Subject: small indoor quadcopter with a spinning light ring

Hello,

We mould and assemble toys in our own plant, and we want a small quadcopter for children to fly in the living room. A lit ring spins round it in flight, so fast that the eye sees a ball of light. We plan 100,000 sets a year. A set holds the aircraft, a two-stick remote, four spare propellers and a USB-A charging lead.

The ring should make at least 400 turns a minute, for as long as the child likes. The ball may be 180 mm across at most. Our packing tray takes an aircraft 65 mm high, ready for take-off. It should weigh no more than 60 g and fly for 0.08 hours, just under five minutes, on one 3.7 V lithium cell.

The ring has to stop clear of the floor before landing. Children will push it when it has stopped, so it must take 4 N at its rim, either way, without breaking. We would also like it to keep the blades off the walls, stopped or spinning. The aircraft will fall: please allow for 1 m onto a hard floor.

The child takes the battery out by hand to charge it and must not be able to touch the cell. The remote runs on AA cells and should suit small hands, so no wider than 125 mm. Its battery cover must open only with a tool, and the fastener must stay with the cover, as EN 62115 asks.

Our repair bench replaces worn rotor motors. That should need no soldering.

Kind regards

---

## What the brief turns into

The mass limit and the flight time fix the rotors. The ball and the 65 mm tray fix how the ring turns and where it stops. The load cases are:

- **Hover:** 60 g on four rotors, 15 g each, with thrust to spare for climbing; at the 72 g now estimated, 18 g each.
- **Ring pushed when stopped:** 4 N × 83 mm = 0.33 N m about its axle.
- **Fall:** 0.072 kg × 9.81 × 1 m = 0.71 J at the estimated mass, on a leg, a pod, a propeller guard or the ring.

## Getting a ball into a 65 mm tray

The ring turns about one of its own diameters, on a level axle through the body. Stopped level, it adds nothing to the height. The aircraft stands on four legs with the axle 34.5 mm above the floor. The propeller hubs end 22.6 mm above the axle, so it is 57.1 mm high.

| Choice | Taken | Alternative | Why the alternative loses |
|---|---|---|---|
| Ring's axis | level | vertical | The ring always stands upright: 166 mm high against 65 |
| Propellers | 50 mm | about 62 mm, which a 180 mm ball would hold with their guards | Torque for the same thrust grows with diameter, so the motors' winding heat grows by (62/50)² = 1.5 |
| Ring drive | 6 × 12 motor, 36:1 | the same motor, direct | Air drag alone, 0.7 mN m, asks for 0.95 A, and even at a standstill the motor draws only 3.7 V / 4 ohm = 0.93 A: it never reaches 500 rpm |
| Power to the lights | brushes on the axle | a cell in the ring | A second battery to charge, and weight at the rim |
| Stopping the ring | pawl and pins | gear friction alone | About 1.4 mN m, or 0.02 N at the rim |

A 160 mm ring is enough for bare propellers. But whenever it spins or stands upright, their blades would be open all round but at the two hubs, to walls and to a child's fingers and face. So each motor cap carries a fixed guard: a hoop round the outside of its propeller, on three spokes that pass under the blades. The hoop clears the tips by 1.5 mm and reaches 73.1 mm from the aircraft's middle, where the tips reach 70.5 mm.

The rotor axes lie 64.4 mm apart, which leaves 14.4 mm between neighbouring blade circles. The guards stay inside a ball of 76.5 mm radius, and the inner face of the 166 mm ring runs at 79.6 mm. That leaves 3.1 mm.

## Lifting it

Each propeller is pressed straight onto a 7 × 20 coreless motor. We estimate 26 g of thrust each at 27,500 rpm. At 23,200 rpm that becomes 26 × (23.2/27.5)² = 18.5 g, or 74 g in all. The 2 g above the weight make up for the guards' spokes, which cover 4% of the blade circles.

That takes 0.91 mN m a rotor. The motor gives 3.7 V / 5,027 rad/s = 0.74 mN m an ampere, so it draws about 1.2 A plus its idling current. Through the switching transistors the cell sees about 4.6 A. A 380 mAh cell then lasts at most 0.38 / 4.6 = 0.083 h.

At worst, four motors at their 2 A limit, the ring motor at 0.6 A and the electronics at 0.35 A draw 8.95 A. The cell gives 25 × 0.38 = 9.5 A.

## Turning the ring and lighting it

The ring needs about 2.1 mN m at 500 rpm, by estimate: 1.4 of friction and 0.7 of air drag. Three spur stages of module 0.4 (10:30, 10:30 and 10:40) give 36:1, so the motor runs at 18,000 rpm. Its back-EMF is then 1.4 V. On a cell at 3.4 V, 2.0 V / 4 ohm = 0.5 A remains, which is 0.37 mN m, or 13 mN m at the ring before losses.

A glass-filled nylon core crosses the body and carries the torque. Two aluminium tubes slide over it, one from each side, and each is one pole of the LED strip. A bronze brush presses on each tube inside the body, and a bronze contact does so in each hub. Fixed leads would twist off. The core's two tenons differ in length, so the ring can't be fitted with its poles swapped.

The tubes stiffen the axle. If one side took the whole 4 N at the rim, a 4.5 mm tube with a 0.3 mm wall would see 4 × 56.7 mm / 3.9 mm³ = 58 MPa at the bush. That is far below the yield of 6061-T6.

## Stopping it clear of the floor

The output gear carries two pins, 90 deg apart. Turning forward, they lift a sprung pawl. When the motor reverses, one pin meets the pawl's end and the ring stands level; the other pin stops it upright in the air. An endless potentiometer on the core tells the controller when to reverse.

The pins run at 5.6 mm radius, so a 4 N push at the rim becomes 332 / 5.6 = 59 N on the pawl. Each half of the core carries about half the torque. In its 3.1 mm waists that is 16 × 166 / (π × 3.1³) = 28 MPa, and in its 3 mm square tenons 166 / (0.208 × 3³) = 30 MPa; the flat along the core adds a little to both. The waists wind up under a knock and soften it.

## One frame for everything that must line up

The frame holds the lower halves of the bush seats, the motor pods, arms, legs and battery rails in one moulding. Two gussets tie each leg to its arm. The canopy closes the upper halves of the seats and covers the leads in the arms.

The battery pack hangs under the belly, 4.5 mm off the floor. It slides in from the rear, mates with its plug and latches. Its case is welded shut. The lid's slits are 1.2 mm wide and lie 4.4 mm above the cell.

## Pieces and processes

At 100,000 sets a year every plastic piece is injection moulded.

| Pieces | Material | Process |
|---|---|---|
| Frame, canopy, button, motor caps, ring, hub caps, battery case and lid | ABS | injection moulding |
| Remote's shells, door, keys and stick caps | ABS | injection moulding |
| Propellers | PP | injection moulding |
| Axle core | PA6-GF30 | injection moulding |
| Gear case and cover, output gear, motor pinion | PA6 | injection moulding |
| Cluster gears, pawl, axle bushes | acetal | injection moulding |
| Axle tubes | aluminium 6061-T6 | sawn from tube, nickel plated |
| Brushes, hub contacts | phosphor bronze | stamping |
| Pawl spring | stainless steel 304 | coiling |
| Two circuit boards | FR4 | etching, soldering |
| Barometer pad | foam | die cutting |

The canopy's walls are about 0.92 mm thick, and ABS walls that carry something are generally stouter: the motor caps, which carry the guards, have 1.05 mm. The aircraft's mouldings are shaped to need no slides. The snap loops' windows are open upward and the pods' cooling windows downward. The ledges under the LED strip are formed through slots in the ring's top. Long edges where the mould's halves shut on each other lean 3 deg, but not yet on the propeller guards: the sides of their uprights stand straight for 5 mm, and under the spokes the cap's wall overhangs by 0.06 mm. Both need draft before the mould is cut.

Motors, cell, connectors, LED strip, angle sensor, switches, stick units, gear pins, screws and the charging lead are bought.

## Leads

The rotor leads leave under the motors, run through the arms and plug into the flight board's edge. The two battery leads carry up to 9 A and are soldered through the board. The lamp's plug has a pitch of its own, 1.5 mm against 1.25, so it fits no rotor's socket.

## Remote

Three AA cells lie side by side between the grips, in a shell 110 mm wide. The door hooks in at one end. At the other it has an M2 screw, which a clip keeps in the door.

## Assembly and repair

1. Build the gearbox, push the core through it, and add sensor, tubes and bushes.
2. Lay this axle in the frame; add brushes, motors and caps, with the guards outward.
3. Fit the battery plug and the board, then push the other plugs in from the sides.
4. Snap the canopy on.
5. Lift the ring to the axle from below, screw the hub caps down and press the propellers on.
6. Slide the battery pack in.

To change a rotor motor, pull the propellers, unsnap canopy and motor cap, and unplug the lead.

## Check against the brief

| Target | Verdict |
|---|---|
| Ball at most 180 mm | Met: 166 mm |
| Height at most 65 mm | Met: 57.1 mm |
| Mass at most 60 g | **Missed**: the estimates add up to about 72 g, of which the ring and axle take 14 g and the propeller guards 3 g. Thinner walls won't save 12 g: can you accept 72 g? |
| 0.08 h of flight | Not shown at 72 g, guards included: 0.083 h is under 4% over, on an estimated current and the cell's full charge; to be tested. The margin is so small that a cold or worn cell will fall short. If a new one does too, the cell must grow |
| Ring at 400 rpm | Met by calculation: 500 rpm; to be tested. Forward it turns without end, but at 2,500 turns a flight the life of angle sensor, brushes and pawl must still be shown |
| Ring clear of the floor | Met when stopped level: the hubs are 29.5 mm up |
| 4 N at the rim, either way | To be tested. Backward the pawl holds it, sized for 0.4 N m against 0.33; the ABS hubs are still to be worked out. Forward it gives way through the gears |
| Blades kept off walls | Met by geometry for a flat wall, with the ring stopped or spinning: the guards reach 73.1 mm against 70.5 mm at the tips. Bumps are to be tested, also nose first, where a tilted one can turn the ring forward. A child's fingers can still reach the blades from above, from below and through the 22 mm gaps between neighbouring guards: to be tested with a test finger before release. Unless a strike proves harmless, the guards need grilles, and longer hoops to close these gaps |
| Fall from 1 m | To be tested; the loads on legs, guards and ring must be calculated before the moulds are cut |
| Battery out by hand, cell out of reach | Met: a thumb frees the latch, the case is welded, and its 1.2 mm slits, 4.4 mm above the cell, keep fingers out |
| Remote at most 125 mm wide | Met: 110 mm |
| Tool-opened cover, captive fastener | Met in the design; EN 62115 to be tested |
| Motor changed without soldering | Met: each motor's leads end in a plug |

Some weak spots stay open. There is no slip clutch and no forward catch, so a sharp forward knock loads the gear teeth, and a forward push can turn a parked ring down to the floor. The gearbox needs both, unless the teeth are shown to take the knock and you allow the parked ring to turn. If power fails in flight, the ring may land upright: the controller must park it before the cell runs low, but may a sudden failure end so? The four rotor plugs are alike, and the motors come in two hands, so the bench must go by the leads' colours, which the board must show beside its sockets.

design.py (build123d, millimetres) builds the pieces and their assembly, and ends with product, the parts list, where each made piece names the folder of its shop programs. Its other words: bodies: what moves as one, the first standing still; joins: how the copies of a body hold; joints: a tree, each at 0 in the pose drawn; stops: copies that meet at the end of a range; couples: gears, screws, belts and cables; followers: pushed along until they touch; springs: their two ends; cables: drawn only; order: each copy with the way it comes from, and how far; show: about six seconds of the product at work; beside: lies by the product; yearly: how many are made in a year; spec: the ratings, loads, sizes and flows of such a product; turn: leaves its place by turning; drives: what moves each axis; balances: it walks, flies, swims or balances. Part 1 of 3:

FILE: design.py
"""Toy quadcopter with a spinning light ring. The aircraft's pieces are sized from the middle of the axle: x along it, the nose toward -y."""
import functools
import math

from build123d import *


WALL, STOUT_WALL = 0.92, 1.05  # covers are as thin as ABS fills; what carries something is stouter
DRAFT = 1.0
RIB_DRAFT = 0.6
SHUT_DRAFT = 3.0  # edges along which cavity and core shut on each other lean that much
INSIDE_RADIUS = 0.5  # where walls meet
AXLE_HEIGHT = 34.5
SIDES = (-1, 1)
CORNERS = ((1, -1), (1, 1), (-1, 1), (-1, -1))  # front left, rear left, rear right, front right

# Tapping screws
SCREW_D, PILOT_D, CLEAR_D, BOSS_D = 1.4, 1.1, 1.6, 2.9
SHORT_SCREW, HUB_SCREW = 4, 6
PILOT_DEPTH = 4.5

# Body: the rim where frame and canopy meet lies level with the axle
BODY_HALF_WIDTH, BODY_HALF_LENGTH, NOSE_Y = 23.3, 28.3, -30
RIDGE_HALF, RIDGE_FOOT, SHOULDER_HALF = 7.6, 9.6, 13.5
RIDGE_SWELL = 0.8
WIDEST_Y = 1.5
FLANK_RADIUS = ((BODY_HALF_LENGTH + WIDEST_Y) ** 2 + (BODY_HALF_WIDTH - SHOULDER_HALF) ** 2) / (2 * (BODY_HALF_WIDTH - SHOULDER_HALF))
TAIL_HALF = BODY_HALF_WIDTH - FLANK_RADIUS + math.sqrt(FLANK_RADIUS**2 - (BODY_HALF_LENGTH - WIDEST_Y) ** 2)
RIDGE_LINE = [(NOSE_Y, 0), (-28, 7.2), (-23, 13.6), (-15, 17.5), (-5, 19.1), (4, 19), (15, 16.9), (28.1, 12.3)]  # y, z
SHOULDER_LINE = [(-BODY_HALF_LENGTH, 0), (-26.2, 6.6), (-21.6, 12), (-14, 15.4), (-5, 16.7), (4, 16.5), (15, 14.3), (28.1, 9.9)]
SHOULDER_FALL, FLANK_STEP = 0.5, 1  # behind the wings the flanks lie a step below the shoulders
FLANK_LINE = [(BODY_HALF_WIDTH, 0), (22.8, 4), (20.9, 8.8), (17.4, 12.4), (13, 14.3), (10, 14.8)]  # x, z
WING_LINE = [(22.2, 2), (22, 6), (21, 10), (18.3, 13), (13, 15.3), (10, 15.7)]
WING_EDGE = [(0, 25.6), (20.2, 6), (21.2, 0), (21.5, -6), (21.5, -40), (0, -40)]  # x, y of the step behind and below each wing
BELLY_LINE = [(7.5, -16), (9.6, -14.2), (18, -13.2), (25, -8.5)]  # x, z
KEEL_Z, KEEL_WALL, TUB_WALL = BELLY_LINE[0][1], 1.1, 0.95
FRONT_VENTS = [(12.6, 17.2, -18, -11.8), (-17.2, -12.2, -18, -11.8), (9.8, 13.2, -12, -5.6)]  # from x, to x, from y, to y; between the posts, over the pack
BOSS_ROOT, BOSS_TIP = (21, 6.7), (29.2, 3.3)  # x, radius of the axle's cones
BUSH_X, BUSH_LENGTH, BUSH_D = 23.3, 3, 6.2
BUSH_SEAT = (BUSH_X - 0.1, BUSH_X + BUSH_LENGTH + 0.6)  # the end play takes the scar of the bush's gate
LAMP_COLLAR, LAMP_NOSE = (8.8, -31.4), (7, -33.6)  # diameter, y of its face
LAMP_D, LAMP_FLANGE_D, LAMP_FLANGE, LAMP_LENGTH, LAMP_Y = 5, 5.8, 1, 6.6, -28  # 5 mm LED
CLIP_ANGLES = (-32.5, -12.5, 9)  # along each flank
TAIL_CLIP_X = 8.5
LOOP_WIDTH, LOOP_WINDOW, LOOP_TOP, LOOP_BOTTOM, LOOP_BAR, LOOP_CORNER, LOOP_THICK = 5.2, 3, 3.8, -3.8, -2.2, 1.2, 1.1
LOOP_ROOT = 2.4  # the wall is notched behind a loop's legs, which bend from this height
LUG_HEIGHT, LUG_REACH = 2, 0.5
BUTTON_D, BUTTON_PAD_D, BUTTON_DISH_D, BUTTON_TOP, BUTTON_DISH_Z = 9.6, 7.5, 13.4, 19.4, 18.6
KEY_TRAVEL, KEY_PLAY = 0.25, 0.4  # a key has that play over its switch, so that no tolerance holds it down

# Arms, pods and rotors
ROTOR_XY = 32.2
ARM_LENGTH = ROTOR_XY * math.sqrt(2)
ARM_ROOT, ARM_TIP = (22, 4.7, 8.4, 5.8), (42, 2.4, 6.9, 3.5)  # distance, half width, depth, height of the cover
ARM_COVER_END, ARM_COVER_SIDE = 39.6, 2.9
POD_D, POD_FOOT_D, POD_BORE, POD_TOP, POD_BOTTOM, POD_DRAFT = 11.5, 10.9, 9.35, 10, -7, 0.8
POD_FLOOR = POD_BOTTOM + WALL
POD_WINDOW, POD_WINDOW_TOP, WIRE_SLOT = 2, 4.9, 1.9
POD_RIB_ANGLES, MOTOR_GRIP, CRUSH = (0, 108, -108), 3, 0.08  # crush ribs and flats are that much tight
LEG_ROOT_D, LEG_TIP_D = 8, 4.2  # across the corners
GUSSET_Y, GUSSET_THICK = 1.3, 1.1  # two gussets tie each leg to its arm
GUSSET_LINE = [(-12, -6.9), (-12, -7.4), (-7, -7.9), (-2.2, -14), (-2.2, -6.6)]  # from the pod's axis, z
SILL_X, SILL_Z = -10.5, -5.2  # the arm's floor is thick where it meets the pod
MOTOR_D, MOTOR_LENGTH, MOTOR_SHAFT, MOTOR_SHAFT_LENGTH, MOTOR_NOSE = 7, 20, 1, 5.5, 2.5
CAP_D, CAP_HEIGHT, CAP_NOTCHES, CAP_NOTCH, CAP_NOTCH_DEPTH, CAP_HOLE = 11.6, 7.3, 9, 1.5, 2.4, 4.9
CAP_WALL, CAP_LOOP_WIDTH, CAP_LOOP_WINDOW = STOUT_WALL, 6, 3.6
GUARD_R, GUARD_FOOT, GUARD_SILL, GUARD_TOP, GUARD_ARC = (26.4, 27.65), 3.4, 8.4, 12.4, 190  # the propeller's guard; heights from the cap's foot
GUARD_SPOKES, SPOKE_WIDTH, SPOKE_TOP = ((0, 0), (38, 70), (-38, -70)), 1.2, 5.8  # angles at the cap, between its notches and loops, and at the hoop
GUARD_GAPS = ((35, 62), (-35, 62), (87, 26), (-87, 26))  # middle and span of the gaps under the hoop, between its uprights
MOTOR_TOP = POD_TOP + CAP_HEIGHT - STOUT_WALL - 0.15
PROP_Z, PROP_HUB_D, PROP_HUB_BELOW, PROP_HUB_ABOVE = 20, 4.4, 2.3, 2.6
BLADE = [(1.2, 3.2), (3.5, 4.2), (6.5, 6.2), (10, 7.8), (14, 8.7), (18, 8.5), (21.5, 7.1), (23.7, 4.8), (24.7, 2.6), (25, 0.9)]  # radius, chord
BLADE_SLOPE, BLADE_TWIST = 0.6, 0.018  # a pitch of about 30
BLADE_EDGE, BLADE_BEVEL, BLADE_THICK, BLADE_HOLLOW = 0.4, 0.7, 0.78, 0.15
PROP_ANGLES = (46, 131, 40, 132)

# Ring
RING_D, RING_THICK, RING_HEIGHT = 166, 3.4, 6.5  # it clears the propellers' guards by 3
RING_R, RING_INNER_R = RING_D / 2, RING_D / 2 - RING_THICK
CHANNEL, RING_STEP = (RING_INNER_R + 1, RING_R - 1.04), -1.7  # its radii, and where the inner wall ends
LEDGE_R, LEDGE_TOP, LEDGE_WIDTH, LEDGES_AT = 81.35, -1.95, 4.4, (15, 60, 120, 165)  # the LED strip stands on these, between its LEDs
SWELL_LINE, SWELL_R = [(8.2, RING_HEIGHT / 2), (3.2, 5)], RING_R - 1.2  # the band swells round each hub: y, z, and its inner radius
SLOT_ANGLE, SLOT_PITCH, SLOTS_A_SIDE = 16, 26, 7
CELL_SIDE, CELL_TURN, CELL_FIRST, COMB_HEIGHT = 5, -9.5, (70.3, 11.2), 3.4
HUB_START, HUB_END = 57, 82
HUB_SECTION = [(7.2, 0), (7.1, 1.9), (5.7, 3.6), (2.8, 5)]  # y, z
HUB_SCREWS = [(61, -5.1, 3), (61, 5.1, 3), (77.3, 0, 4.1)]  # x, y, z of the seat
HUB_VENTS, HUB_VENT_Y, HUB_VENT = (65.6, 69, 72.4), 4.5, (2.8, 1.4)
HUB_TOP_VENTS, HUB_TOP_VENT = (58.8, 60.9), (4.4, 1)
HUB_SADDLE_X, HUB_SEATS_X, HUB_GRIP = 63.4, (67.9, 71.2), 3
TUBE_D, TUBE_WALL, TUBE_END = 4.5, 0.3, 67
CORE_D, CORE_FLAT, CORE_WAIST_D, CORE_WAISTS, TENON_WIDTH = 3.75, 1.45, 3.1, ((13, 23), (27, 63)), 3
CORE_ENDS = (-73, 75.5)  # the right hub takes only the shorter tenon, so that the ring's poles can't be swapped
SEAT_D, SEAT_FLAT, COLLAR_D, COLLAR_WIDTH = 4, 1.5, 4.8, 1.2  # the seat is the angle sensor's standard shaft, 4 x 3.5
HUB_CONTACT_X, HUB_CONTACT_SPAN, HUB_CONTACT_WIDTH, HUB_CONTACT_THICK = 65.6, 7.6, 2, 0.12
HUB_CONTACT_Z, HUB_PEG_Y, HUB_PEG_D, HUB_TAG = 0.2 - TUBE_D / 2 - HUB_CONTACT_THICK, 4.5, 1, (3.6, 1.2)  # the tube bends it by 0.2, with 0.7 N
STRIP_WIDTH, STRIP_THICK, STRIP_LEDS = 4, 0.2, 24

# Ring gearbox, in its own frame: x is the aircraft's y, y its z, and z runs along the axle
MODULE, PINION_TEETH, WHEEL_TEETH, OUTPUT_TEETH, SHIFT, BACKLASH = 0.4, 10, 30, 40, 0.3, 0.08
STAGE_ANGLES = (-32, 22, 118)
CASE_BACK, CASE_RIM, CASE_WALL = -7.9, 1.8, 0.7
CASE_LINE = [(-13.9, 9.7), (19.6, 9.7), (23.5, 1), (23.5, -7.6), (13.5, -12.9), (4.5, -12.9), (-12.3, -8), (-13.9, -3)]
CASE_SCREWS = [(-10.7, -6.4), (18, 7.7)]
CASE_GATE = (9, min(y for _, y in CASE_LINE))  # the gates' scars lie on the free lower edge
CASE_FEET, FOOT_Z, FOOT_SCREW_X = (-6, 20.8), -6.9, 4.6
PAWL_FACE, PAWL_THICK = -7, 1.9
OUTPUT_FACE, OUTPUT_WIDTH, OUTPUT_HUB_D = -4.7, 1.7, 7
JOURNAL_D, JOURNAL_BORE = 5.8, 5.96
CLUSTER_PINION, CLUSTER_WHEEL, CLUSTER_FACES = 2.6, 1.4, (-4.9, -2.8)  # wheels that overlap are 0.7 apart
CLUSTER_HUB, CLUSTER_HUB_D = 1.2, 2.8  # it lengthens the bore, so that a wheel rocks by 0.12 at its rim
PINION_FACE, PINION_WIDTH = -0.5, 2
PIN_D, PIN_LENGTH, PIN_BORE = 1, 10, 1.1  # ISO 2338
PIN_HOLE, PIN_SLOT = 1.05, 1.35  # the cover takes one pin in a hole, and the other in a slot that points at the first
STOP_PIN_D, STOP_PIN_R, STOP_PIN_ANGLES = 2.4, 5.6, (200, 290)  # pins, pawl and pillar bear 0.4 N m, a push of 4.8 N on the ring's rim
PAWL_PIVOT, PILLAR_D, PILLAR_TIP_D, PAWL_EYE_D = (-8.6, 5.9), 3.4, 3.1, 5.4
PAWL_BACK, PAWL_TAIL = 0.9, (-3.7, -1.9)  # the face under its spring, and the corner that bears on the case
PAWL_LINE = [(2.5, 0.6), (4.1, -6.17), (2.6, -6.71), (PAWL_BACK, -5.3), (PAWL_BACK, PAWL_TAIL[1]), PAWL_TAIL, (PAWL_TAIL[0], -0.4), (-1.6, 1.9)]
SPRING_D, SPRING_WIRE, SPRING_Y, SPRING_FREE = 1.9, 0.16, 1.85, 7
RING_MOTOR_D, RING_MOTOR_LENGTH, RING_MOTOR_SHAFT, RING_MOTOR_SHAFT_LENGTH, RING_MOTOR_NOSE = 6, 12, 0.8, 4, 2.2
SLEEVE_LENGTH = 5
SENSOR_SIZE, SENSOR_PEGS, SENSOR_PEG_D = (11, 12, 2.1), [(-3.8, -5), (3.8, -5)], 1.2
SENSOR_BACK = CASE_BACK - SENSOR_SIZE[2]
COLLAR_X = CASE_RIM + CASE_WALL + 0.2
LEFT_TUBE_START, RIGHT_TUBE_START = COLLAR_X + COLLAR_WIDTH, 0.2 - SENSOR_BACK  # the core's collar and the right tube shut the output gear in, which locates the ring

# Flight board, plugs and brushes
BOARD_Z, BOARD_THICK = 10, 0.8
BOARD_LINE = [(8, -20), (12.6, -16.5), (15.6, -11), (15.6, 12.5), (12.2, 17), (12.2, 19.5), (8.5, 22)]
BOARD_SCREWS, BOARD_PEGS, PEG_POST_D = [(10, -15), (-10.5, 17.6)], [(-10, -15), (10.5, 17.6)], 2
BOARD_POSTS = [*BOARD_SCREWS, *BOARD_PEGS]
PICOBLADE, JST_ZH = (1.25, 3.5, -1.05, 0.5), (1.5, 3.7, -1.55, 0.7)  # side entry: pitch, height, back, hole; the lamp has a series of its own, which no rotor's plug fits
SOCKET_MOUTH, PLUG_END, PLUG_LEAD_Z = 4.45, 5.3, -1.9  # from the pins
POWER_PADS, POWER_HOLE = [(0, -18.3), (0, -15.4)], 1.2  # the battery leads are soldered through the board: plus, minus
SOCKET_X, SOCKET_FRONT, SOCKET_REAR = 11.2, -15.6, 17.6  # every mouth lies on the board's edge and faces out, above the frame's rim
SOCKETS = {  # x, y, angle, poles, series
    "rotor 1": (5.2, SOCKET_FRONT, 180, 2, PICOBLADE), "rotor 2": (6, SOCKET_REAR, 0, 2, PICOBLADE),
    "rotor 3": (-SOCKET_X, 10.4, 90, 2, PICOBLADE), "rotor 4": (-5.2, SOCKET_FRONT, 180, 2, PICOBLADE),
    "lamp": (-SOCKET_X, -5, 90, 2, JST_ZH), "ring": (SOCKET_X, 5.6, -90, 3, PICOBLADE), "sensor": (-SOCKET_X, 3, 90, 4, PICOBLADE)}
SWITCH_SIDE, SWITCH_BODY, SWITCH_HEIGHT, SWITCH_KNOB = 6, 3.5, 4.3, 3.5
BAROMETER_AT, BAROMETER_SIZE, PAD_SIZE = (8.2, -1.5), (2, 2.5, 1), (5, 5, 1.5)
BRUSH_X, BRUSH_Y, BRUSH_Z = 16.8, -9, 3.2
BRUSH_THICK, BRUSH_WIDTH, BRUSH_ROOT, BRUSH_BLADE, BRUSH_TAG, BRUSH_RADIUS = 0.12, 2.6, 2, 9, 2, 0.6

# Battery pack
NOSE_HALF, NOSE_FRONT, NOSE_BACK = 11.1, -24, -18.6
PACK_HALF, PACK_FRONT, PACK_TOP, PACK_BOTTOM, PACK_CORNER = 18.2, -18.3, -16.15, -30, 2.4
PACK_BACK, PACK_RIM = 15, PACK_TOP - STOUT_WALL
PACK_GATE_X = 14  # the gates' scars lie on the front, up under the belly and beside the plug's housing
LID_HALF, RAIL_FRONT, RAIL_BACK, RAIL_LIP, RAIL_FLARE = 19.2, -4, 16, PACK_RIM - 0.1, (2.5, 1)  # the lips' mouths flare: length, drop
RAIL_ROOT = -10.5  # in the belly's wall
LID_KEYS = [(s * (PACK_HALF - WALL - 0.7), y) for s in SIDES for y in (-12.5, 9.5)]  # they locate the lid for welding
TONGUE_WIDTH, TONGUE_THICK, TONGUE_END, BARB_Y, BARB_HEIGHT = 8, 1.45, 31.5, 26.6, 0.95
TONGUE_TRAVEL, FIN_X, FIN_END, LID_RIB = 1.6, 2.4, 29.5, 3.2
LID_SLIT, LID_SLIT_PITCH = 1.2, 2.4
LID_SLIT_ROWS = [(3.2, 1, -14, -2.5), (5.6, 5, -15.5, -2), (5.6, 5, -0.5, 12.5)]  # first x, slits a side, from y, to y
CELL_SIZE = (25, 27, 7.5)
JACK_WIDTH, JACK_HEIGHT, JACK_LENGTH, JACK_Z = 6.2, 3.6, 4, -19.05  # two poles at 2.0 mm pitch
JACK_PITCH, JACK_PIN_D, JACK_PIN, JACK_KEY = 2, 1, 3.3, (1.6, 0.8, 1.4)  # the key against wrong poles: width, from and to above the pins

# Remote, sized from the middle of its parting; it is 110 wide round three AA cells
PAD_WALL, REBATE = 1.8, 1.35
PAD_RADIUS = 0.75  # where walls meet
PAD_LINE = [(0, 36), (13, 36), (25, 35.9), (35, 33), (43, 27.7), (49.3, 17.6), (53.4, 3.8), (55, -9), (53.4, -21), (47.7, -30.4), (39.7, -35), (32.6, -36), (26, -34), (20.5, -29), (15, -25.7), (7.7, -24.8), (0, -24.6)]
PAD_TOP = [(0, 0), (5, 0.5), (9.5, 1.9), (12.5, 4.2), (14, 7)]  # height, inset
PAD_BOTTOM = [(0, 0), (-7, 0.4), (-13, 1.5), (-17, 3.4), (-18.5, 5.4)]
PANEL_SIZE, PANEL_Y, PANEL_Z = (96, 35.5), 11.7, 16
STICK_X, STICK_PIVOT, STICK_TILT, STICK_HOLE = 30.5, 9, 23, 22
THUMB_D, THUMB_Z, SKIRT_R, LEVER_D, LEVER_TOP = 18.5, 17, 11.6, 3, 13  # heights from the pivot
KEY_X, KEY_Y, KEY_SIZE, KEY_TOP, POWER_KEY_TRAVEL = 29.4, -15.7, (12, 5.6), 15.6, 1.5
PILOT_LAMP_AT, PILOT_LAMP_HOLE = (16, KEY_Y), 2.2
TRIGGER_AT, TRIGGER_TURN, TRIGGER_LENGTH, TRIGGER_HEIGHT, TRIGGER_CURVE = (35.6, 32.7), -27, 17, 6.4, 38
PAD_SCREW_D, PAD_SCREW, PAD_PILOT_D, PAD_CLEAR_D, PAD_BOSS_D = 2.2, 6, 1.75, 2.4, 4.4
SHELL_SCREWS = [(s * x, y) for s in SIDES for x, y in ((38, -26), (44.8, 6))]
PAD_BOARD_SCREWS = [(s * x, y) for s in SIDES for x, y in ((36, -6), (38, 19.5))]
PAD_BOARD_LINE, PAD_BOARD_Z, PAD_BOARD_THICK = [(37, -20.5), (41, -16.5), (41, 22.7), (24.4, 31.2)], 2.4, 1.6
KEY_SWITCH_HEIGHT, KEY_STEM, KEY_FLANGE = 9, 2.5, 1
AA_D, AA_LENGTH, AA_PITCH = 14.5, 50.5, 14.8  # AA cell
WELL_SIZE, WELL_Y, WELL_TOP, DOOR_THICK, DOOR_SCREW_X = (56, 44.8), 5.6, -2.2, 1.5, 33.4
DOOR_EAR, DOOR_TAB, DOOR_TAB_WIDTH = -35, (-36.6, -33), 7  # the door hooks under the shell at the end away from its screw
DOOR_SCREW_D, DOOR_SCREW, DOOR_HEAD, DOOR_NECK = 2, 6, (4, 1.6), (1.5, 3.6)  # M2, necked for a clip that keeps it in the door; diameter, length
CIRCLIP_D, CIRCLIP_THICK, NUT_FLATS, NUT_HEIGHT = 4, 0.4, 4, 1.6  # DIN 6799 and ISO 4032
NUT_BOSS_D, NUT_LIP, NUT_LIP_HOLE = 7.2, 0.8, 3  # the boss's rim is hot-staked over the nut, which the door's screw would push out
CONTACT_SEAT, CONTACT_BUTTON, CONTACT_GAP, CONTACT_POCKET = 1, 0.6, 1.8, 13

# Charging lead
CHARGER_SIZE, USB_SIZE = (33, 14.5, 7.5), (12, 12, 4.5)  # USB-A
GRIP_SIZE, RELIEF_LENGTH = (11, 9, 5.5), 5


def tan(degrees):
    return math.tan(math.radians(degrees))


def polar(radius, degrees, centre=(0, 0)):
    return (centre[0] + radius * math.cos(math.radians(degrees)), centre[1] + radius * math.sin(math.radians(degrees)))


def both_sides(half):
    """A closed outline from its half at +x."""
    return [*half, *((-x, y) for x, y in reversed(half) if x)]


def flat(points, corner=0):
    """A face from its corners, rounded if asked."""
    face = Face(Wire.make_polygon([Vector(*p) for p in points]))
    return face.fillet_2d(corner, face.vertices()) if corner else face


def oblong(x0, x1, y0, y1, corner=0):
    return flat([(x0, y0), (x1, y0), (x1, y1), (x0, y1)], corner)


def stadium(x, y, length, width, angle=0):
    with BuildSketch() as sketch:
        with Locations((x, y)):
            SlotOverall(length, width, rotation=angle)
    return sketch.face()


def drawn(face, root, tip, draft=DRAFT):
    """The face at height root, extruded up or down to tip and narrowing by the draft."""
    if not draft:
        return Solid.extrude(Pos(0, 0, root) * face, (0, 0, tip - root))
    solid = Solid.extrude_taper(face if face.normal_at().Z > 0 else -face, (0, 0, abs(tip - root)), draft)
    return Pos(0, 0, root) * (solid if solid.center().Z * (tip - root) > 0 else solid.mirror(Plane.XY))


def block(x0, x1, y0, y1, z0, z1):
    return Solid.make_box(abs(x1 - x0), abs(y1 - y0), abs(z1 - z0), Plane((min(x0, x1), min(y0, y1), min(z0, z1))))


def post(x, y, root, tip, d, draft=RIB_DRAFT):
    """A round post or core pin, d across at its tip."""
    height, plane = abs(tip - root), Plane((x, y, root), x_dir=(1, 0, 0), z_dir=(0, 0, tip - root))
    return Solid.make_cone(d / 2 + height * tan(draft), d / 2, height, plane) if draft else Solid.make_cylinder(d / 2, height, plane)


def rod(start, end, d):
    way = Vector(end) - Vector(start)
    return Solid.make_cylinder(d / 2, way.length, Plane(start, z_dir=way))


def along_x(points, x0, x1):
    """An outline in y, z extruded along x."""
    return Solid.extrude(flat([(x0, y, z) for y, z in points]), (x1 - x0, 0, 0))


def along_y(points, y0, y1):
    """An outline in x, z extruded along y."""
    return Solid.extrude(flat([(x, y0, z) for x, z in points]), (0, y1 - y0, 0))


def turned(section, angle=360):
    """A section in r, z revolved about z, evenly to both sides of +x."""
    return Solid.revolve(Rot(0, 0, -angle / 2) * flat([(r, 0, z) for r, z in section]), angle, Axis.Z)


def shifted(line, by):
    """The points of a smooth open line, moved to its left."""
    out = []
    for k, (u, v) in enumerate(line):
        (u0, v0), (u1, v1) = line[max(k - 1, 0)], line[min(k + 1, len(line) - 1)]
        run = math.hypot(u1 - u0, v1 - v0)
        out.append((u - by * (v1 - v0) / run, v + by * (u1 - u0) / run))
    return out


def inset(face, by):
    return Face(face.outer_wire().offset_2d(-by, kind=Kind.INTERSECTION)) if by else face


def eased(room, but=()):
    """A room that opens on z = 0, with its other edges rounded."""
    return room.fillet(INSIDE_RADIUS, [e for e in room.edges() if abs(e.center().Z) > 0.01 and e not in but])


def common(a, b):
    return Part(a.solids()) & Part(b.solids())


def united(shapes):
    return Part(shapes[0].fuse(*shapes[1:]).solids())


def crush_bore(mouth, depth, shaft):
    """A hole for a shaft, with a lead-in and three flats that the shaft crushes; a negative depth runs upward."""
    flats = flat([polar(shaft - CRUSH, 120 * k) for k in range(3)])
    bore = drawn((Face(Wire.make_circle(shaft / 2 + 0.03)) & flats).face(), mouth, mouth - depth, 0)
    return bore.fuse(post(0, 0, mouth, mouth - math.copysign(0.35, depth), shaft - 2 * CRUSH, 35))


def pilot(x, y, top, depth=PILOT_DEPTH, d=PILOT_D, draft=0):
    """A pilot hole for a tapping screw, with its lead-in; a negative depth runs upward."""
    way = math.copysign(1, depth)
    return post(x, y, top, top - depth, d - abs(depth) * tan(draft), draft).fuse(post(x, y, top, top - way * 0.25, d, 35))


# ---- Frame and canopy ----

ARMS = [Rot(0, 0, math.degrees(math.atan2(b, a))) for a, b in CORNERS]
PODS = [arm * Pos(ARM_LENGTH, 0, 0) for arm in ARMS]
FLANK_AXIS = {s: Pos(s * (BODY_HALF_WIDTH - FLANK_RADIUS), WIDEST_Y, 0) for s in SIDES}
CLIPS = [FLANK_AXIS[s] * Rot(0, 0, 90 + s * (angle - 90)) for s in SIDES for angle in CLIP_ANGLES]
CLIPS += [Pos(s * TAIL_CLIP_X, BODY_HALF_LENGTH - FLANK_RADIUS + 0.05, 0) * Rot(0, 0, 90) for s in SIDES]
CANOPY_LOOP, CAP_LOOP = (FLANK_RADIUS + 0.05, LOOP_WIDTH, LOOP_WINDOW), (CAP_D / 2, CAP_LOOP_WIDTH, CAP_LOOP_WINDOW)


def arm_at(distance):
    """Half width, depth and cover height of an arm at that distance from the middle."""
    share = (distance - ARM_ROOT[0]) / (ARM_TIP[0] - ARM_ROOT[0])
    return [a + (b - a) * share for a, b in zip(ARM_ROOT[1:], ARM_TIP[1:])]


def rim_outline():
    with BuildSketch() as rim:
        with BuildLine():
            Polyline(*both_sides([(SHOULDER_HALF, -BODY_HALF_LENGTH), (RIDGE_FOOT, -BODY_HALF_LENGTH), (RIDGE_HALF, NOSE_Y)]))
            for s in SIDES:
                ThreePointArc((s * SHOULDER_HALF, -BODY_HALF_LENGTH), (s * BODY_HALF_WIDTH, WIDEST_Y), (s * TAIL_HALF, BODY_HALF_LENGTH))
            Line((-TAIL_HALF, BODY_HALF_LENGTH), (TAIL_HALF, BODY_HALF_LENGTH))
        make_face()
    return rim.face()


@functools.cache
def tub(wall=0.0):
    """The frame's belly, or the room in it with its corners rounded."""
    belly = shifted([(0, KEEL_Z), *BELLY_LINE], 1.1 * wall)[1:]
    belly[0] = (belly[0][0], KEEL_Z + KEEL_WALL * bool(wall))
    plan, section = rim_outline(), flat([(x, -40, z) for x, z in both_sides([*belly, (belly[-1][0], 1)])], 2 * wall)
    if wall:
        stout = 1.22 * wall  # nose and tail take the knocks
        ends = flat(both_sides([(RIDGE_HALF - 0.2, NOSE_Y + stout), (RIDGE_FOOT - 0.2, stout - BODY_HALF_LENGTH), (30, stout - BODY_HALF_LENGTH), (30, BODY_HALF_LENGTH - stout)]))
        plan = (inset(plan, wall) & ends).face()
        plan = plan.fillet_2d(2 * INSIDE_RADIUS, plan.vertices())
    form = common(drawn(plan, 0, KEEL_Z - 1), Solid.extrude(section, (0, 80, 0))).solid()
    return eased(form) if wall else form


def arm_beam(wall=0.0):
    ends = []
    for distance in (ARM_ROOT[0], ARM_COVER_END - 0.6 if wall else ARM_TIP[0]):
        half, depth, _ = arm_at(distance)
        half, depth = half - wall, depth - wall
        ends.append(Wire.make_polygon([(distance, y, z) for y, z in both_sides([(half - depth * tan(1.5), -depth), (half, 0)])]))
    return Solid.make_loft(ends, ruled=True)


def arm_room():
    room = arm_beam(STOUT_WALL).cut(block(ARM_LENGTH + SILL_X, ARM_LENGTH, -5, 5, POD_BOTTOM - 2, SILL_Z)).solid()
    return room.fillet(INSIDE_RADIUS, [e for e in room.edges() if e.center().Z < -0.01 and abs(e.center().Y) > 1 and abs((e % 0).X) > 0.9])


def hexagon(d, z, corner=0):
    return flat([(*polar(d / 2, 60 * k), z) for k in range(6)], corner).outer_wire()


def loop(radius, width, window):
    """A snap loop on a wall of that radius, whose edge lies at z = 0. Its window is open upward, so that it needs no slide."""
    lean, outer, bar = tan(RIB_DRAFT), radius + LOOP_THICK, radius - LOOP_BAR * tan(SHUT_DRAFT)
    section = [(radius - 0.8, LOOP_ROOT), (radius - LOOP_ROOT * tan(SHUT_DRAFT), LOOP_ROOT), (bar, LOOP_BAR), (bar + lean * (LOOP_BAR - LOOP_BOTTOM), LOOP_BOTTOM), (outer + lean * LOOP_BOTTOM, LOOP_BOTTOM),
               (outer, 0), (outer - lean * LOOP_TOP, LOOP_TOP - 0.8), (radius - 0.2, LOOP_TOP), (radius - 0.8, LOOP_TOP)]
    front = flat([(0, y, z) for y, z in both_sides([(width / 2 - lean * abs(z), z) for z in (LOOP_BOTTOM, 0, LOOP_TOP + 1)])])
    front = front.fillet_2d(LOOP_CORNER, front.vertices().group_by(Axis.Z)[0])
    with BuildPart() as part:
        add(common(turned(section, 90), Solid.extrude(front, (outer + 1, 0, 0))))
        add(loop_window(radius, window), mode=Mode.SUBTRACT)
    return part.part


def loop_notches(radius, width, window):
    wall = post(0, 0, 0, LOOP_ROOT, 2 * radius + 0.1, 0)
    return [common(wall, drawn(oblong(radius - 2.5, radius + 1, s * (window / 2 - 0.25), s * (width / 2 + 0.25)), 0, LOOP_ROOT, SHUT_DRAFT)) for s in SIDES]


def loop_window(radius, window):
    return along_x(both_sides([(window / 2, LOOP_BAR), (window / 2 + 0.1, LOOP_TOP + 1)]), radius - 2, radius + 2)


def lug(radius, width):
    """The ramped lug that a loop snaps over, below z = 0; it is as round as the loop."""
    section = [(radius - 0.7, 0), (radius - 0.15, 0), (radius + LUG_REACH, 0.5 - LUG_HEIGHT), (radius + LUG_REACH, -LUG_HEIGHT), (radius - 0.7, -LUG_HEIGHT)]
    return common(turned(section, 90), block(0, radius + 1, -width / 2, width / 2, -LUG_HEIGHT, 0))


def pod_bore(bottom=POD_FLOOR):
    """Behind the windows it narrows faster."""
    upper = POD_BORE / 2 - (POD_TOP - POD_WINDOW_TOP) * tan(POD_DRAFT)
    lower = upper - (POD_WINDOW_TOP - POD_FLOOR) * tan(SHUT_DRAFT)
    line = [(POD_BORE / 2, POD_TOP), (upper, POD_WINDOW_TOP), (lower, POD_FLOOR)]
    if bottom < POD_FLOOR:
        line.append((lower - (POD_FLOOR - bottom) * tan(RIB_DRAFT), bottom))
    return turned([(0, POD_TOP), *line, (0, bottom)])


def pod_windows():
    """Four cooling windows, open downward."""
    window = drawn(oblong(MOTOR_D / 2, POD_D / 2 + 1, -POD_WINDOW / 2 - 0.1, POD_WINDOW / 2 + 0.1), POD_BOTTOM - 1, POD_WINDOW_TOP, RIB_DRAFT)
    return [(Rot(0, 0, 45 + 90 * k) * window).cut(pod_bore(POD_BOTTOM - 2)) for k in range(4)]


def lug_reliefs():
    """Shallow flats under the pod's lugs, where the steel that forms them rises."""
    relief = drawn(oblong(POD_D / 2 - 0.35, POD_D / 2 + 2, -CAP_LOOP_WINDOW / 2, CAP_LOOP_WINDOW / 2), POD_BOTTOM - 1, POD_TOP - LUG_HEIGHT, RIB_DRAFT)
    return [Rot(0, 0, 90 * s) * relief for s in SIDES]


def leg_room():
    return Solid.make_loft([hexagon(LEG_ROOT_D - 2.3 * WALL, POD_FLOOR, INSIDE_RADIUS), hexagon(LEG_TIP_D - 2.3 * WALL, -AXLE_HEIGHT + 1.2, INSIDE_RADIUS)], ruled=True)


def wire_slot():
    return drawn(oblong(-POD_D / 2 - 2, -2.2, -WIRE_SLOT / 2 - 0.15, WIRE_SLOT / 2 + 0.15), POD_TOP, SILL_Z, RIB_DRAFT)


@functools.cache
def arm_with_pod():
    """One arm along +x with its motor pod and leg."""
    with BuildPart() as arm:
        add(Pos(-ARM_LENGTH, 0, 0) * arm_beam())
        add(post(0, 0, 0, POD_TOP, POD_D - 2 * POD_TOP * tan(POD_DRAFT), POD_DRAFT))
        add(Solid.make_cone(POD_FOOT_D / 2, POD_D / 2, -POD_BOTTOM, Plane.XY.offset(POD_BOTTOM)))
        add(Solid.make_loft([hexagon(LEG_ROOT_D, POD_BOTTOM), hexagon(LEG_TIP_D, -AXLE_HEIGHT)], ruled=True))
        chamfer(arm.faces().sort_by(Axis.Z)[0].edges(), 0.4)
        gusset = along_y(GUSSET_LINE, -POD_D / 2, POD_D / 2)
        add([common(gusset, drawn(oblong(-15, 0, s * GUSSET_Y - GUSSET_THICK / 2, s * GUSSET_Y + GUSSET_THICK / 2), POD_BOTTOM + 1, POD_BOTTOM - 8, RIB_DRAFT)) for s in SIDES])
        add([Rot(0, 0, 90 * s) * Pos(0, 0, POD_TOP) * lug(POD_D / 2, CAP_LOOP_WINDOW - 0.6) for s in SIDES])
        add([pod_bore(), leg_room(), *pod_windows(), *lug_reliefs()], mode=Mode.SUBTRACT)
        for angle in POD_RIB_ANGLES:  # crush ribs, with a step for the can to stand on
            add(Rot(0, 0, angle) * drawn(oblong(MOTOR_D / 2 - 0.7, POD_BORE / 2 + 0.3, -0.55, 0.55), POD_FLOOR, POD_TOP - 1, RIB_DRAFT))
        for depth, draft in ((MOTOR_TOP - MOTOR_LENGTH, 0), (MOTOR_TOP - MOTOR_LENGTH + MOTOR_GRIP, RIB_DRAFT), (POD_TOP - 1.6, 30)):
            add(post(0, 0, POD_TOP, depth, MOTOR_D - CRUSH, draft), mode=Mode.SUBTRACT)
        add([wire_slot(), Pos(-ARM_LENGTH, 0, 0) * arm_room()], mode=Mode.SUBTRACT)
    return Pos(ARM_LENGTH, 0, 0) * arm.part


def rim_bosses(side):
    """The halves of the axle's cones and of the lamp's socket above (1) or below (-1) the rim."""
    round_parts = [Solid.make_cone(BOSS_ROOT[1], BOSS_TIP[1], BOSS_TIP[0] - BOSS_ROOT[0], Plane((s * BOSS_ROOT[0], 0, 0), x_dir=(0, 0, -side), z_dir=(s, 0, 0))) for s in SIDES]
    round_parts = [cone.fillet(0.5, [cone.edges().filter_by(GeomType.CIRCLE).sort_by(SortBy.RADIUS)[0]]) for cone in round_parts]
    for d, face in (LAMP_COLLAR, LAMP_NOSE):
        barrel = Solid.make_cylinder(d / 2, -27.5 - face, Plane((0, -27.5, 0), x_dir=(0, 0, -side), z_dir=(0, -1, 0)))
        round_parts.append(barrel.chamfer(0.4, None, [barrel.edges().filter_by(GeomType.CIRCLE).sort_by(Axis.Y)[0]]))
    return [common(p, block(-40, 40, -40, 40, 0, 10 * side)) for p in round_parts]


def rim_seats():
    """Seats for the bushes and the lamp, half in the frame and half in the canopy."""
    seats = [rod((s * (BODY_HALF_WIDTH - 2), 0, 0), (s * 30, 0, 0), TUBE_D + 0.5) for s in SIDES]
    seats += [rod(*((s * x, 0, 0) for x in BUSH_SEAT), BUSH_D + 0.05) for s in SIDES]
    return [*seats, rod((0, LAMP_Y, 0), (0, -35, 0), LAMP_D + 0.1), rod((0, LAMP_Y + 0.1, 0), (0, LAMP_Y - LAMP_FLANGE - 0.1, 0), LAMP_FLANGE_D + 0.2)]


def nose_housing(wall=0.0):
    """The housing of the battery plug, under the belly and open to the rear; or the room in it."""
    outline = oblong(-NOSE_HALF + wall, NOSE_HALF - wall, NOSE_FRONT + wall, PACK_FRONT + 1)
    outline = outline.fillet_2d(2 - wall, outline.vertices().group_by(Axis.Y)[0])
    housing = drawn(outline, -12, PACK_BOTTOM + 1.12 * wall, RIB_DRAFT)
    housing = housing.fillet(INSIDE_RADIUS if wall else 0.8, housing.faces().sort_by(Axis.Z)[0].edges().sort_by(Axis.Y)[:-1])
    mouth = Plane((0, NOSE_BACK, KEEL_Z), x_dir=(1, 0, 0), z_dir=(0, -1, tan(SHUT_DRAFT)))  # it leans away from the pack
    return housing.split(mouth, keep=Keep.TOP)


def rail_windows():
    """Windows over the lips of the battery rails."""
    top, bottom = -9, RAIL_LIP - 2
    inner, outer, depth = PACK_HALF - 0.6, LID_HALF + 0.3, top - bottom
    across = [(inner, top), (outer, top), (outer - depth * tan(RIB_DRAFT), bottom), (inner + depth * tan(SHUT_DRAFT), bottom)]
    return [common(along_y([(s * x, z) for x, z in across], -30, 30), along_x(rail_section(top + 1, RAIL_LIP), -30, 30)) for s in SIDES]


def floor_vents():
    """Windows for air, for the plug's pins and for the latch."""
    vents = [drawn(oblong(-6.6, x, y0, y1, 1.5), KEEL_Z, KEEL_Z + KEEL_WALL, 0) for x, y0, y1 in ((2.2, -13.5, -4.3), (6.6, -2.6, 6.6), (6.6, 8.4, 17.6), (2.2, 19, 22.3))]
    vents += [drawn(oblong(s * 9.8, s * x, y0, y1, 1.5), -11.5, KEEL_Z, 0) for s in SIDES for x, y0, y1 in ((PACK_HALF + 0.2, RAIL_FRONT, 15), (15, 20, 25.5))]
    vents += [drawn(oblong(x0, x1, y0, y1, 1.5), -11.5, KEEL_Z, 0) for x0, x1, y0, y1 in FRONT_VENTS]
    return [*vents, block(-2.2, 2.2, NOSE_BACK - 0.5, PACK_FRONT + 7, KEEL_Z, KEEL_Z + KEEL_WALL), block(-TONGUE_WIDTH / 2, TONGUE_WIDTH / 2, BARB_Y - 3, BARB_Y + 0.1, KEEL_Z, KEEL_Z + KEEL_WALL)]


FRAME_POSTS = [*((x, y, BOARD_Z) for x, y in BOARD_SCREWS), *((s * BRUSH_X, BRUSH_Y, BRUSH_Z) for s in SIDES), *((FOOT_SCREW_X, y, FOOT_Z) for y in CASE_FEET)]


def post_cores():
    """The tall posts are cored from below."""
    return [post(x, y, KEEL_Z - 1, top - PILOT_DEPTH - 1, 1.3) for x, y, top in FRAME_POSTS if top > 0]


def rail_section(top, bottom):
    """A rail's side view; its ends lean, and toward the rear it drops, to catch a pack that comes in low."""
    length, drop = RAIL_FLARE
    front = [(RAIL_FRONT + (RAIL_ROOT - z) * tan(SHUT_DRAFT), z) for z in (bottom, top)]
    back = [(RAIL_BACK - (RAIL_ROOT - z) * tan(SHUT_DRAFT), z) for z in (top - drop, bottom - drop)]
    return [*front, (RAIL_BACK - length, top), *back, (RAIL_BACK - length, bottom)]


def battery_rails():
    """Two walls under the belly, with lips that the pack's lid slides on."""
    bottom, width = RAIL_LIP - STOUT_WALL, 2 * LID_HALF
    rails = []
    for s in SIDES:
        room = drawn(oblong(s * PACK_HALF, s * (LID_HALF + 1.4), RAIL_FRONT - 1, RAIL_BACK + 1), RAIL_ROOT, bottom - 2, RIB_DRAFT)
        wall = common(drawn(oblong(s * (LID_HALF + 0.15), s * width, RAIL_FRONT - 1, RAIL_BACK + 1), RAIL_ROOT, bottom - 2, RIB_DRAFT), along_x(rail_section(-9, bottom), -width, width))
        rails += [common(room, shape) for shape in (wall, along_x(rail_section(RAIL_LIP, bottom), s * (PACK_HALF + 0.2), s * width))]
    return rails


def frame_ribs():
    """A rib backs the lamp between its leads; two cheeks and a pedestal hold the battery plug."""
    floor, back = PACK_BOTTOM + 0.5, NOSE_BACK - 0.9
    lamp = [drawn(oblong(-0.7, 0.7, NOSE_Y + 0.5, LAMP_Y + 2.6), KEEL_Z + 0.5, -2.5, RIB_DRAFT), drawn(oblong(-0.56, 0.56, LAMP_Y, LAMP_Y + 2.45), -2.5, 1.5, RIB_DRAFT)]
    cheeks = [drawn(oblong(s * (JACK_WIDTH / 2 - 0.05), s * (JACK_WIDTH / 2 + 1.25), NOSE_FRONT + 2.7, back), floor, JACK_Z + 1, RIB_DRAFT) for s in SIDES]
    return [*lamp, *cheeks, drawn(oblong(-0.62, 0.62, NOSE_FRONT + 0.5, back), floor, JACK_Z - JACK_HEIGHT / 2, RIB_DRAFT)]


def locating_ribs():
    """Two ribs behind the gear case take a knock along the axle, and one beside each brush keeps it from turning."""
    ribs = [drawn(oblong(CASE_BACK - length, CASE_BACK - 0.03, y - half, y + half), KEEL_Z, top, RIB_DRAFT) for y, length, half, top in ((-8.5, 3, 0.6, -7), (12, 1.8, 1, -10.9))]
    for s in SIDES:
        edge = BRUSH_X - BRUSH_WIDTH / 2 - 0.1
        web = along_y([(s * x, z) for x, z in ((edge - 2, KEEL_Z), (BRUSH_X, KEEL_Z), (BRUSH_X, BRUSH_Z), (edge, BRUSH_Z), (edge, BRUSH_Z + 0.8), (edge - 2, BRUSH_Z + 0.8))], BRUSH_Y - 2, BRUSH_Y + 2)
        ribs.append(common(web, drawn(oblong(s * (edge - 1.3), s * BRUSH_X, BRUSH_Y - 0.9, BRUSH_Y + 0.9), KEEL_Z, BRUSH_Z + 1, RIB_DRAFT)).solid())
    return ribs


def make_frame():
    pegs = [post(*at, root, tip, d) for at in BOARD_PEGS for root, tip, d in ((KEEL_Z, BOARD_Z, PEG_POST_D), (BOARD_Z, BOARD_Z + 1.2, CLEAR_D - 0.12))]
    posts = common(united([*(post(x, y, KEEL_Z, top, BOSS_D + 0.2) for x, y, top in FRAME_POSTS), *pegs, *locating_ribs()]), tub(WALL / 2).fuse(block(-20, 20, -25, 25, -1, 20)))
    with BuildPart() as frame:
        add(tub())
        add([nose_housing(), *battery_rails()])
        seams = [e for e in frame.edges(Select.NEW) if e.length > NOSE_HALF]
        fillet([e for e in seams if abs(e.center().X) > LID_HALF + 1 or e.center().Y < NOSE_FRONT + 1], INSIDE_RADIUS)  # under the belly
        add([*rim_bosses(-1), *(clip * lug(FLANK_RADIUS, LOOP_WINDOW - 0.4) for clip in CLIPS), *(arm * arm_with_pod() for arm in ARMS)])
        add([tub(TUB_WALL), nose_housing(KEEL_WALL), *(arm * arm_room() for arm in ARMS), *rail_windows(), *floor_vents()], mode=Mode.SUBTRACT)
        add([posts, *frame_ribs()])
        add([*post_cores(), *(pilot(*p, draft=DRAFT) for p in FRAME_POSTS), *rim_seats()], mode=Mode.SUBTRACT)
    return frame.part


def crest(line, x, wall, swell=0.0, fall=0.0):
    """One lengthwise section of the canopy's ridge or shoulders."""
    points = shifted([(y, z - fall * min(z / 10, 1)) for y, z in line], -wall)
    points[0], points[-1] = (line[0][0] + wall, 0), (BODY_HALF_LENGTH - wall - points[-1][1] * tan(DRAFT), points[-1][1])
    spots = [Vector(x + math.copysign(1, x) * (swell * (1 - (y / NOSE_Y) ** 2) - z * tan(DRAFT)), y, z) for y, z in points]
    heel = Vector(x, BODY_HALF_LENGTH - wall, 0)
    top = Edge.make_spline(spots, parameters=[0, 7, 15, 24, 34, 43, 54, 68])
    return Wire([top, Edge.make_line(spots[-1], heel), Edge.make_line(heel, spots[0])])


def flank(line, wall):
    """One flank of the canopy: its section swept round the rim's arc."""
    points = shifted(line, wall)
    points[0] = (line[0][0] - wall, line[0][1])
    spots = [Vector(x - BODY_HALF_WIDTH + FLANK_RADIUS, 0, z) for x, z in points]
    corner = Vector(spots[-1].X, 0, spots[0].Z)
    section = Face(Wire([Edge.make_spline(spots), Edge.make_line(spots[-1], corner), Edge.make_line(corner, spots[0])]))
    return FLANK_AXIS[1] * Solid.revolve(Rot(0, 0, -45) * section, 90, Axis.Z)


@functools.cache
def dome(wall=0.0):
    """The canopy's outer form, or with a wall the room under it."""
    half = [(RIDGE_LINE, RIDGE_HALF - 0.4 * wall, wall, RIDGE_SWELL), (SHOULDER_LINE, RIDGE_FOOT - 0.4 * wall, wall, RIDGE_SWELL), (SHOULDER_LINE, SHOULDER_HALF - wall, wall, 0, SHOULDER_FALL)]
    band = Solid.make_loft([*(crest(line, -x, *rest) for line, x, *rest in reversed(half)), *(crest(*row) for row in half)], ruled=True)
    ridge_feet = ShapeList(e for e in band.edges() if e.length > BODY_HALF_LENGTH and abs(abs(e.center().X) - RIDGE_FOOT) < 1).sort_by(Axis.X)
    if wall:
        band = eased(band, but=ridge_feet)
    else:
        band = band.fillet(INSIDE_RADIUS, ridge_feet[1:]).split(Plane.YZ)  # a sharp foot would be a notch
        band = band.fuse(band.mirror(Plane.YZ))
    limit, lower = (Solid.extrude(Face(crest(SHOULDER_LINE, SHOULDER_HALF - wall - by, wall + 0.12, 0, SHOULDER_FALL + step)), (13, 0, 0)) for by, step in ((0.35 + wall, 0), (1 + wall, FLANK_STEP)))
    wing = common(flank(WING_LINE, wall), drawn(inset(flat(WING_EDGE), wall), 0, 20, 3))
    body = flank(FLANK_LINE, wall).cut(block(SHOULDER_HALF - 2, BODY_HALF_WIDTH, 6, 40, 6, 20).cut(lower))
    side = common(united([*body.solids(), wing]), limit)
    return band.fuse(side, side.mirror(Plane.YZ))


def arm_cover(wall=0.0):
    ends = []
    for distance in (ARM_ROOT[0] - 2 * bool(wall), ARM_COVER_END - wall):
        half, _, top = arm_at(distance)
        outside = [(half, 0), (half - 0.1, ARM_COVER_SIDE), (half - 0.7, ARM_COVER_SIDE + 0.2), (half - 1.3, top)]
        inside = [(half - wall, 0), (half - wall - 0.1, ARM_COVER_SIDE - 0.7 * wall), (half - 1.3 - 0.6 * wall, top - wall)]
        ends.append(Wire.make_polygon([(distance - z * tan(2), y, z) for y, z in both_sides(inside if wall else outside)]))
    cover = Solid.make_loft(ends, ruled=True)
    return cover.fillet(INSIDE_RADIUS, [e for e in cover.edges() if e.center().Z > 1 and abs((e % 0).X) > 0.9]) if wall else cover


def make_canopy():
    with BuildPart() as canopy:
        add([dome(), *rim_bosses(1), *(arm * arm_cover() for arm in ARMS)])
        add([clip * notch for clip in CLIPS for notch in loop_notches(*CANOPY_LOOP)], mode=Mode.SUBTRACT)
        add([clip * loop(*CANOPY_LOOP) for clip in CLIPS])
        add([dome(WALL), *(arm * arm_cover(WALL) for arm in ARMS), *rim_seats()], mode=Mode.SUBTRACT)
        # the dish round the power button, on a pad of its own
        add(common(post(0, 0, BUTTON_TOP, BUTTON_DISH_Z - WALL, BUTTON_DISH_D + 0.6), dome(WALL / 2)))
        add(post(0, 0, BUTTON_TOP + 1, BUTTON_DISH_Z, BUTTON_DISH_D - 1.2, 45), mode=Mode.SUBTRACT)
        add(post(0, 0, BUTTON_DISH_Z, BUTTON_DISH_Z - WALL, BUTTON_D + 0.4, 0), mode=Mode.SUBTRACT)
    return canopy.part


BUTTON_FLANGE_Z = BUTTON_DISH_Z - WALL - KEY_PLAY
SWITCH_TOP = BOARD_Z + BOARD_THICK + SWITCH_HEIGHT

def make_power_button():
    with BuildPart() as button:
        add(post(0, 0, BUTTON_FLANGE_Z, BUTTON_TOP - 0.2, BUTTON_D - 0.1, 1.5))
        fillet(button.edges().group_by(Axis.Z)[-1], 0.5)
        add(post(0, 0, BUTTON_TOP - 0.2, BUTTON_TOP, BUTTON_PAD_D - 0.2, 30))
        add(post(0, 0, BUTTON_FLANGE_Z, BUTTON_FLANGE_Z - STOUT_WALL, BUTTON_D + 2, 0))
        add(post(0, 0, BUTTON_FLANGE_Z - STOUT_WALL, BUTTON_TOP - STOUT_WALL, BUTTON_D - 2.3, 2), mode=Mode.SUBTRACT)
        add(post(0, 0, BUTTON_TOP - STOUT_WALL, SWITCH_TOP, 1.8, 1))
    return button.part


def cap_room():
    """Behind the crown's notches it narrows faster."""
    mouth, knee, top = CAP_D / 2 - CAP_WALL, CAP_HEIGHT - CAP_NOTCH_DEPTH, CAP_HEIGHT - STOUT_WALL
    radius = mouth - knee * tan(DRAFT)
    return turned([(0, 0), (mouth, 0), (radius, knee), (radius - (top - knee) * tan(SHUT_DRAFT), top), (0, top)])


def propeller_guard():
    """A hoop round the outside of the blades, on three spokes that pass under them; the middle of its arc points away from the body."""
    (inner, outer), lean = GUARD_R, (GUARD_TOP - GUARD_FOOT) * tan(RIB_DRAFT)
    hoop = turned([(inner, GUARD_FOOT), (outer, GUARD_FOOT), (outer - lean, GUARD_TOP), (inner + lean, GUARD_TOP)], GUARD_ARC)
    gap = [(inner - 1, GUARD_FOOT - 1), (outer + 1, GUARD_FOOT - 1), (outer + 1, GUARD_SILL), (inner - 1, GUARD_SILL)]
    spokes = []
    for root, end in GUARD_SPOKES:
        (x0, y0), (x1, y1) = polar(CAP_D / 2 - 0.4, root), polar(inner + 0.4, end)
        spoke = stadium((x0 + x1) / 2, (y0 + y1) / 2, math.hypot(x1 - x0, y1 - y0) + SPOKE_WIDTH, SPOKE_WIDTH, math.degrees(math.atan2(y1 - y0, x1 - x0)))
        spokes.append(drawn(spoke, GUARD_FOOT, SPOKE_TOP, RIB_DRAFT))
    return [*hoop.cut(*(Rot(0, 0, middle) * turned(gap, span) for middle, span in GUARD_GAPS)).solids(), *spokes]


def make_motor_cap():
    with BuildPart() as cap:
        add(post(0, 0, 0, CAP_HEIGHT, CAP_D - 2 * CAP_HEIGHT * tan(DRAFT), DRAFT))
        fillet(cap.edges().group_by(Axis.Z)[-1], 0.7)
        add([Rot(0, 0, 90 * s) * notch for s in SIDES for notch in loop_notches(*CAP_LOOP)], mode=Mode.SUBTRACT)
        add([Rot(0, 0, 90 * s) * loop(*CAP_LOOP) for s in SIDES])
        add(propeller_guard())
        add([cap_room(), post(0, 0, 0, CAP_HEIGHT, CAP_HOLE, 0)], mode=Mode.SUBTRACT)  # the hole clears the propeller's hub
        with BuildSketch(Plane.YZ.offset(MOTOR_D / 2 + 0.9)) as notch:
            with Locations((0, CAP_HEIGHT)):
                SlotOverall(2 * CAP_NOTCH_DEPTH, CAP_NOTCH, rotation=90)
        cutter = extrude(amount=2, mode=Mode.PRIVATE)
        add([Rot(0, 0, 360 * (k + 0.5) / CAP_NOTCHES) * cutter for k in range(CAP_NOTCHES)], mode=Mode.SUBTRACT)
    return cap.part


def blade_slope(radius):
    return BLADE_SLOPE - BLADE_TWIST * radius


def propeller(hand):
    """Two twisted, cambered blades with bevelled edges, on a hub; hand 1 turns anticlockwise, seen from above."""
    sections = []
    for radius, chord in BLADE:
        spot = lambda share, lift: Vector(radius, hand * share * chord, share * chord * blade_slope(radius) + lift)
        edge, hollow, shoulder = BLADE_EDGE / 2, BLADE_HOLLOW * min(chord / 8, 1), 0.5 - min(BLADE_BEVEL / chord, 0.25)
        back, face = (Edge.make_spline([spot(end, lift), spot(0, lift + rise), spot(-end, lift)], parameters=[0, 0.5, 1]) for end, lift, rise in ((shoulder, BLADE_THICK - edge, 1.4 * hollow), (0.5, -edge, hollow)))
        rims = [Wire.make_polygon([spot(s * shoulder, BLADE_THICK - edge), spot(s * 0.5, edge), spot(s * 0.5, -edge)], close=False).edges() for s in SIDES]
        sections.append(Wire([back, *rims[0], face, *rims[1]]))
    blade = Solid.make_loft(sections)
    with BuildPart() as part:
        add(post(0, 0, -PROP_HUB_BELOW, PROP_HUB_ABOVE, PROP_HUB_D, 0))
        fillet(part.edges().group_by(Axis.Z)[-1], 1)
        add([blade, Rot(0, 0, 180) * blade])
        add(crush_bore(-PROP_HUB_BELOW, PROP_Z - PROP_HUB_BELOW - MOTOR_TOP - MOTOR_SHAFT_LENGTH, MOTOR_SHAFT), mode=Mode.SUBTRACT)  # the shaft bottoms in it
    return part.part


def make_propeller_ccw():
    return propeller(1)


def make_propeller_cw():
    return propeller(-1)


# ---- Ring and axle ----

HUBS = [Rot(0, 0, 0), Rot(0, 0, 180)]
LEDGES = [Rot(0, 0, s * angle) for s in SIDES for angle in LEDGES_AT]
SLOT_R = (CHANNEL[0] + 0.11, CHANNEL[1] - 0.11)


def ring_channel():
    """The channel for the LED strip, open downward."""
    lean = (RING_HEIGHT - WALL) * tan(DRAFT)
    (inner, outer), top = CHANNEL, RING_HEIGHT / 2 - WALL
    return turned([(inner, -RING_HEIGHT / 2), (outer, -RING_HEIGHT / 2), (outer - lean, top), (inner + lean, top)])


def hub_form(side, x0, x1, wall=0.0):
    """The half of a hub above (1) or below (-1) the axle, or the room in it."""
    line = shifted([*HUB_SECTION, (0, HUB_SECTION[-1][1])], wall)[:-1]
    line[0], line[-1] = (HUB_SECTION[0][0] - wall, 0), (line[-1][0], HUB_SECTION[-1][1] - wall)
    ends = [Wire.make_polygon([(x + lean * z * tan(DRAFT), y, side * z) for y, z in both_sides(line)]) for x, lean in ((x0, 1), (x1, -1))]
    form = Solid.make_loft(ends, ruled=True)
    return form if wall else form.fillet(1.2, [e for e in form.edges() if e.length > x1 - x0 - 0.5 and abs(e.center().Z) > 1 and abs(e.center().X - (x0 + x1) / 2) < 0.1 and abs((e % 0).X) > 0.9])


def hub_half(side, end):
    """Half a hub with its screw bosses, a saddle for the tube and two seats for the core's tenon; the first is the tube's stop."""
    outside = hub_form(side, HUB_START, end)
    with BuildPart() as hub:
        add(outside)
        add(hub_form(side, HUB_START + STOUT_WALL, end + 1, STOUT_WALL), mode=Mode.SUBTRACT)
        depth = side * HUB_SECTION[-1][1]
        inside = [post(x, y, depth, seat - HUB_GRIP, BOSS_D + 1.1) for x, y, seat in HUB_SCREWS if side > 0]
        inside += [drawn(oblong(HUB_SADDLE_X - 0.7, HUB_SADDLE_X + 0.7, -3.3, 3.3), depth, 0, RIB_DRAFT), *(drawn(oblong(x - 0.8, x + 0.8, -2.9, 2.9), depth, 0, RIB_DRAFT) for x in HUB_SEATS_X)]
        if side < 0:  # two ledges for the contact, one with a peg
            inside += [block(HUB_CONTACT_X - HUB_CONTACT_WIDTH / 2, HUB_CONTACT_X + HUB_CONTACT_WIDTH / 2, s * HUB_CONTACT_SPAN / 2, s * HUB_SECTION[0][0], depth, HUB_CONTACT_Z) for s in SIDES]
            inside += [post(HUB_CONTACT_X, HUB_PEG_Y, HUB_CONTACT_Z, HUB_CONTACT_Z + 1, HUB_PEG_D + 0.04, 0)]
        add(common(united(inside), hub_form(side, HUB_START + WALL / 2, end + 1, WALL / 2)))
        add(rod((HUB_START - 1, 0, 0), (HUB_SADDLE_X + 1, 0, 0), TUBE_D - CRUSH), mode=Mode.SUBTRACT)
        add(block(TUBE_END, CORE_ENDS[1], -TENON_WIDTH / 2, TENON_WIDTH / 2, 0, side * ((CORE_FLAT if side > 0 else TENON_WIDTH / 2) - CRUSH / 2)), mode=Mode.SUBTRACT)
    return hub.part


def comb_walls():
    """The walls of one honeycomb bracket, as pairs of points."""
    centres = [polar(k * CELL_SIDE * math.sqrt(3), 90 + CELL_TURN, CELL_FIRST) for k in range(3)]
    corner = lambda cell, k: polar(CELL_SIDE, CELL_TURN + 60 * k, centres[cell])
    walls = [(corner(cell, k), corner(cell, k + 1)) for cell in range(3) for k in (0, 1, 2, 3, 5)]
    walls[3] = (corner(0, 3), polar(0.9, CELL_TURN - 60, corner(0, 4)))
    return [*walls, (corner(0, 0), polar(CELL_SIDE, CELL_TURN, corner(0, 0)))]
